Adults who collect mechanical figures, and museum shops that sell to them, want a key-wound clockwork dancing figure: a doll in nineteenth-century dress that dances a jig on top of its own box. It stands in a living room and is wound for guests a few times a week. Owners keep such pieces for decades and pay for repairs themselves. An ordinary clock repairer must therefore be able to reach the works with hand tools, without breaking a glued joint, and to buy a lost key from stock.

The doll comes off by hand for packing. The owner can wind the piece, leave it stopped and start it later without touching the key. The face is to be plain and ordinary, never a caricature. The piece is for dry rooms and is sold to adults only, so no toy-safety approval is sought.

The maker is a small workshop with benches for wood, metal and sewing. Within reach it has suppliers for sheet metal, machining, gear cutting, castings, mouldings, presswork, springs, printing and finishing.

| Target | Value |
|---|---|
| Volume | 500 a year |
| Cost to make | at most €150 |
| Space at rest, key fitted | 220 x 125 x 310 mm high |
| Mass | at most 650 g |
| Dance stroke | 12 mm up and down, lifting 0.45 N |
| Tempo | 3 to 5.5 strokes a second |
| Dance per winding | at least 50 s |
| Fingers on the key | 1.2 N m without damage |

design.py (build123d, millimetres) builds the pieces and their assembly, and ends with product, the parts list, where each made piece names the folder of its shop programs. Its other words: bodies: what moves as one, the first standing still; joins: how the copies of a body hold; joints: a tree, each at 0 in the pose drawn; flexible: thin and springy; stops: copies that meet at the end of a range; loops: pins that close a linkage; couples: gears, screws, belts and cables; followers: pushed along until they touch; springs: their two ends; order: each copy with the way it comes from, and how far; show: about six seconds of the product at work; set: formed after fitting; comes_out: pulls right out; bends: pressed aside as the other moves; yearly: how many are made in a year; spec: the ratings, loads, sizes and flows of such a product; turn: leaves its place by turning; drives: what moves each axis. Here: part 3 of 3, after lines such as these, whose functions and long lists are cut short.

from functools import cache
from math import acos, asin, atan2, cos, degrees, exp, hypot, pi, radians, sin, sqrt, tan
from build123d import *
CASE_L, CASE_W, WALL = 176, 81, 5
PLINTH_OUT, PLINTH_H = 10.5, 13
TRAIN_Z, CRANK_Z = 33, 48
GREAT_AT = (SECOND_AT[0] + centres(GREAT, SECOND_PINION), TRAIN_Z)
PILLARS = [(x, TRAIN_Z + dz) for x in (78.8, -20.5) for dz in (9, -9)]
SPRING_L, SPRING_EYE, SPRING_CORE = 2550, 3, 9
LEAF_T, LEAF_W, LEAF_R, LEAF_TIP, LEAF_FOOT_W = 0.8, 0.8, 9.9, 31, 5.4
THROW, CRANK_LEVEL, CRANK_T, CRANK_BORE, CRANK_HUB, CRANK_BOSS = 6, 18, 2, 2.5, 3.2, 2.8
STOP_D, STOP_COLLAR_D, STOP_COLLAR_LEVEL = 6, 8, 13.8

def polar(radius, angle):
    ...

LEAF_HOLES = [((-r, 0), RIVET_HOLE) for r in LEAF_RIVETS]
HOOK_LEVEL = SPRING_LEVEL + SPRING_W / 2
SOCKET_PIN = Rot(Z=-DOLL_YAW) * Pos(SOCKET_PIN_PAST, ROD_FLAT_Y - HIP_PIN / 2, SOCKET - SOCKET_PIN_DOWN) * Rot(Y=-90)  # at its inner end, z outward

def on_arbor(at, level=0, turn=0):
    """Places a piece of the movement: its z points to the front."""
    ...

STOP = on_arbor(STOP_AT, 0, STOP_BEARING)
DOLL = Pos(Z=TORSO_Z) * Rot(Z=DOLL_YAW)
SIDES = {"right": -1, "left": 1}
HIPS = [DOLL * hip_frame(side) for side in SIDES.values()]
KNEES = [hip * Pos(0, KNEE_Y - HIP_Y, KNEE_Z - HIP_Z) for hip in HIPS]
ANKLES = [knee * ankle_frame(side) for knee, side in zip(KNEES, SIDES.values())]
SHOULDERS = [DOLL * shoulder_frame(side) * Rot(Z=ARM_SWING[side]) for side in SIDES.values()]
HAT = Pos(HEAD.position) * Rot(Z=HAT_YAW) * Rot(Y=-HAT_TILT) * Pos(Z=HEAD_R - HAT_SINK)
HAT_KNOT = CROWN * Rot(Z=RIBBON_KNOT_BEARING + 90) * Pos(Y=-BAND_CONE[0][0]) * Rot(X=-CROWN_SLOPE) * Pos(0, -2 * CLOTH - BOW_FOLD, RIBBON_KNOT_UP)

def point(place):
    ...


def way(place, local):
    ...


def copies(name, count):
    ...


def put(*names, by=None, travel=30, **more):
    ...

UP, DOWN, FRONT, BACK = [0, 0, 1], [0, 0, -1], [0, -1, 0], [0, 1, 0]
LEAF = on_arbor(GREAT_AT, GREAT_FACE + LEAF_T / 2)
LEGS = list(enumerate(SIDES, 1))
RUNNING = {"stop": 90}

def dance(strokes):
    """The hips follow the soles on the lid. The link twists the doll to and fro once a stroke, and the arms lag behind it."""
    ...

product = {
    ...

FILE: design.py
    "springs": [{"copy": "Mainspring-1", "from": ["case", point(on_arbor(PILLARS[0], HOOK_LEVEL))],
                 "to": ["winding arbor", point(on_arbor((GREAT_AT[0], TRAIN_Z - SPRING_CORE / 2), HOOK_LEVEL))]},
                {"copy": "Click spring-1", "from": ["great wheel", point(LEAF * Pos(LEAF_HOLES[0][0]))], "to": ["click", point(LEAF * Pos(polar(LEAF_R, LEAF_TIP)))]},
                {"copy": "Stop spring-1", "from": ["case", point(STOP)], "to": ["stop", point(STOP * Pos(Z=STOP_COLLAR_LEVEL))]}],
    "spec": {
        "size": [CASE_L + 2 * PLINTH_OUT, None, 273],  # 102 wide once the key is pulled out; 268 to 280 high over the stroke
        "grams": 585,
        "work": [{"drive": "crank", "by": "spring", "out": "rod.slide", "travel": 2 * THROW, "newtons": 0.45, "rated": 5.3}],
        "loads": [{"joint": "wind", "newton_metres": 1.2}],  # fingers on the key, against the fully wound spring
    },
    "order": [
        {"group": "great wheel", "steps": [
            put("Great wheel-1"), put("Click-1", by=FRONT), put("Click rivet-1", by=FRONT), put("Click spring-1", by=FRONT), put(*copies("Leaf rivet", 2), by=BACK),
            put("Winding arbor-1", by=BACK, travel=40), put("Ratchet-1", by=FRONT), put("Spring hook-1", by=DOWN),
            put("Mainspring-1", in_place="wound")]},  # comes coiled in a clamp; its eye is sprung over the hook
        {"group": "second arbor", "steps": [put("Second arbor-1"), put("Second wheel-1", by=FRONT)]},
        {"group": "crank shaft", "steps": [put("Crank shaft-1"), put("Regulator wheel-1", by=BACK)]},
        {"group": "crank", "steps": [
            put("Crank-1"), put("Link-1", by=FRONT), put("Crank pin-1", by=FRONT), put("Rod block-1", by=FRONT), put("Wrist pin-1", by=BACK)]},
        {"group": "fly", "steps": [put("Fly hub-1"), put("Fly vane-1", by=FRONT), put("Fly tyre-1", by=BACK)]},  # the rubber goes on once the soldered hub is washed and cold
        {"group": "front plate", "steps": [put("Front plate-1"), put("Lower guide-1", by=FRONT), put(*copies("Guide rivet", 2), by=FRONT)]},
        {"group": "movement", "steps": [
            put("Back plate-1"), put(*copies("Pillar", 4), by=FRONT), put(*copies("Guard pin", 2), by=FRONT), put("@great wheel", by=FRONT, travel=40),
            put("@crank shaft", by=FRONT), put("Fly arbor-1", by=FRONT), put("@second arbor", by=FRONT),
            put("Stop spring-1", by=FRONT), put("Stop arbor-1", by=FRONT, travel=40), put("@front plate", by=FRONT),
            put(*copies("Pillar nut, thread lock", 4), by=FRONT), put("@crank", by=FRONT)]},
        {"group": "case", "steps": [
            put(*copies("End wall", 2)), put("Front wall-1", by=FRONT), put("Back wall-1", by=BACK),
            put(*copies("Long plinth", 2), by=DOWN), put("Short plinth-1", by=[-1, 0, 0]), put("Short plinth-2", by=[1, 0, 0])]},
        *[{"group": f"{side} shoe", "steps": [put(f"Shoe-{k}"), put(f"Ankle staple-{k}", by=UP)]} for k, side in LEGS],
        *[{"group": f"{side} leg", "steps": [
            put(f"{side.title()} shin-1"), put(f"@{side} shoe", by=DOWN), put(f"Ankle pin-{k}", f"Ankle stop pin-{k}", by=way(ANKLES[k - 1], (1, 0, 0))),
            put(f"Thigh-{k}", by=UP), put(f"Knee pin-{k}", by=way(KNEES[k - 1], (1, 0, 0)))]} for k, side in LEGS],
        {"group": "hat", "steps": [
            put("Hat brim-1"), put("Hat crown-1", by=way(HAT, UP)), put("Hat band-1", by=way(HAT, UP)), put("Ribbon loop-1", by=way(HAT, FRONT)),
            put("Ribbon knot-1", by=way(HAT_KNOT, FRONT)), put("Ribbon tail-1", by=way(HAT, DOWN))]},
        {"group": "bow", "steps": [put("Bow-1"), put("Bow knot-1", in_place="tied")]},
        {"group": "doll", "steps": [
            put("Torso-1"), put("Socket pin-1", by=way(DOLL * SOCKET_PIN, UP)),
            *[step for k, side in LEGS for step in (put(f"@{side} leg", by=DOWN), put(f"Hip pin-{k}", by=way(HIPS[k - 1], (SIDES[side], 0, 0))))],
            put("Skirt-1", by=UP, travel=120), put("Jacket tails-1", in_place="wound"),  # wrapped once round the hips
            put("Jacket back-1", by=way(DOLL, BACK)), put("Jacket front-1", by=way(DOLL, FRONT)),
            put("Shirt front-1", by=way(DOLL, FRONT)), put(*copies("Button", 2), by=way(DOLL, FRONT)), put("Collar point-1", by=way(DOLL, FRONT)),
            *[put(name, by=way(SHOULDERS[k - 1], UP)) for k, side in LEGS
              for name in (f"{side.title()} arm-1", f"Shoulder screw-{k}", f"{side.title()} sleeve-1", f"{side.title()} facing-1")],
            put("Cape collar-1", by=UP), put("Neck band-1", by=UP), put("@bow", by=way(DOLL, FRONT)), put("Head-1", by=UP), put("@hat", by=way(HAT, UP), travel=60)]},
        put("Bottom-1"), put(*copies("Mounting block", 2), by=UP), put(*copies("Bottom screw", 8)[4:], by=DOWN),
        put("Mounting board-1", by=UP), put("@movement", by=UP, travel=60),
        put(*copies("Foot screw", 4), by=UP, travel=60), put("Rod-1", by=UP, travel=80), put("Set screw, thread lock-1", by=FRONT), put("@fly", by=FRONT, travel=40),
        put("@case", by=UP, travel=190), put(*copies("Bottom screw", 4), by=DOWN), put("Lid-1", by=UP, travel=120), put("@doll", by=UP, travel=110),
        put("Stop knob-1", by=BACK), put("Knob screw-1", by=BACK), put("Key-1", by=BACK), put("Rod cap-1", by=BACK),
    ],
    "show": [{"move": {"wind": -368}, "seconds": 1.3}, {"move": {"wind": -362}, "seconds": 0.1}, {"move": RUNNING, "seconds": 0.4}, *dance(15),
             {"move": {"stop": 0}, "seconds": 0.3}],
}
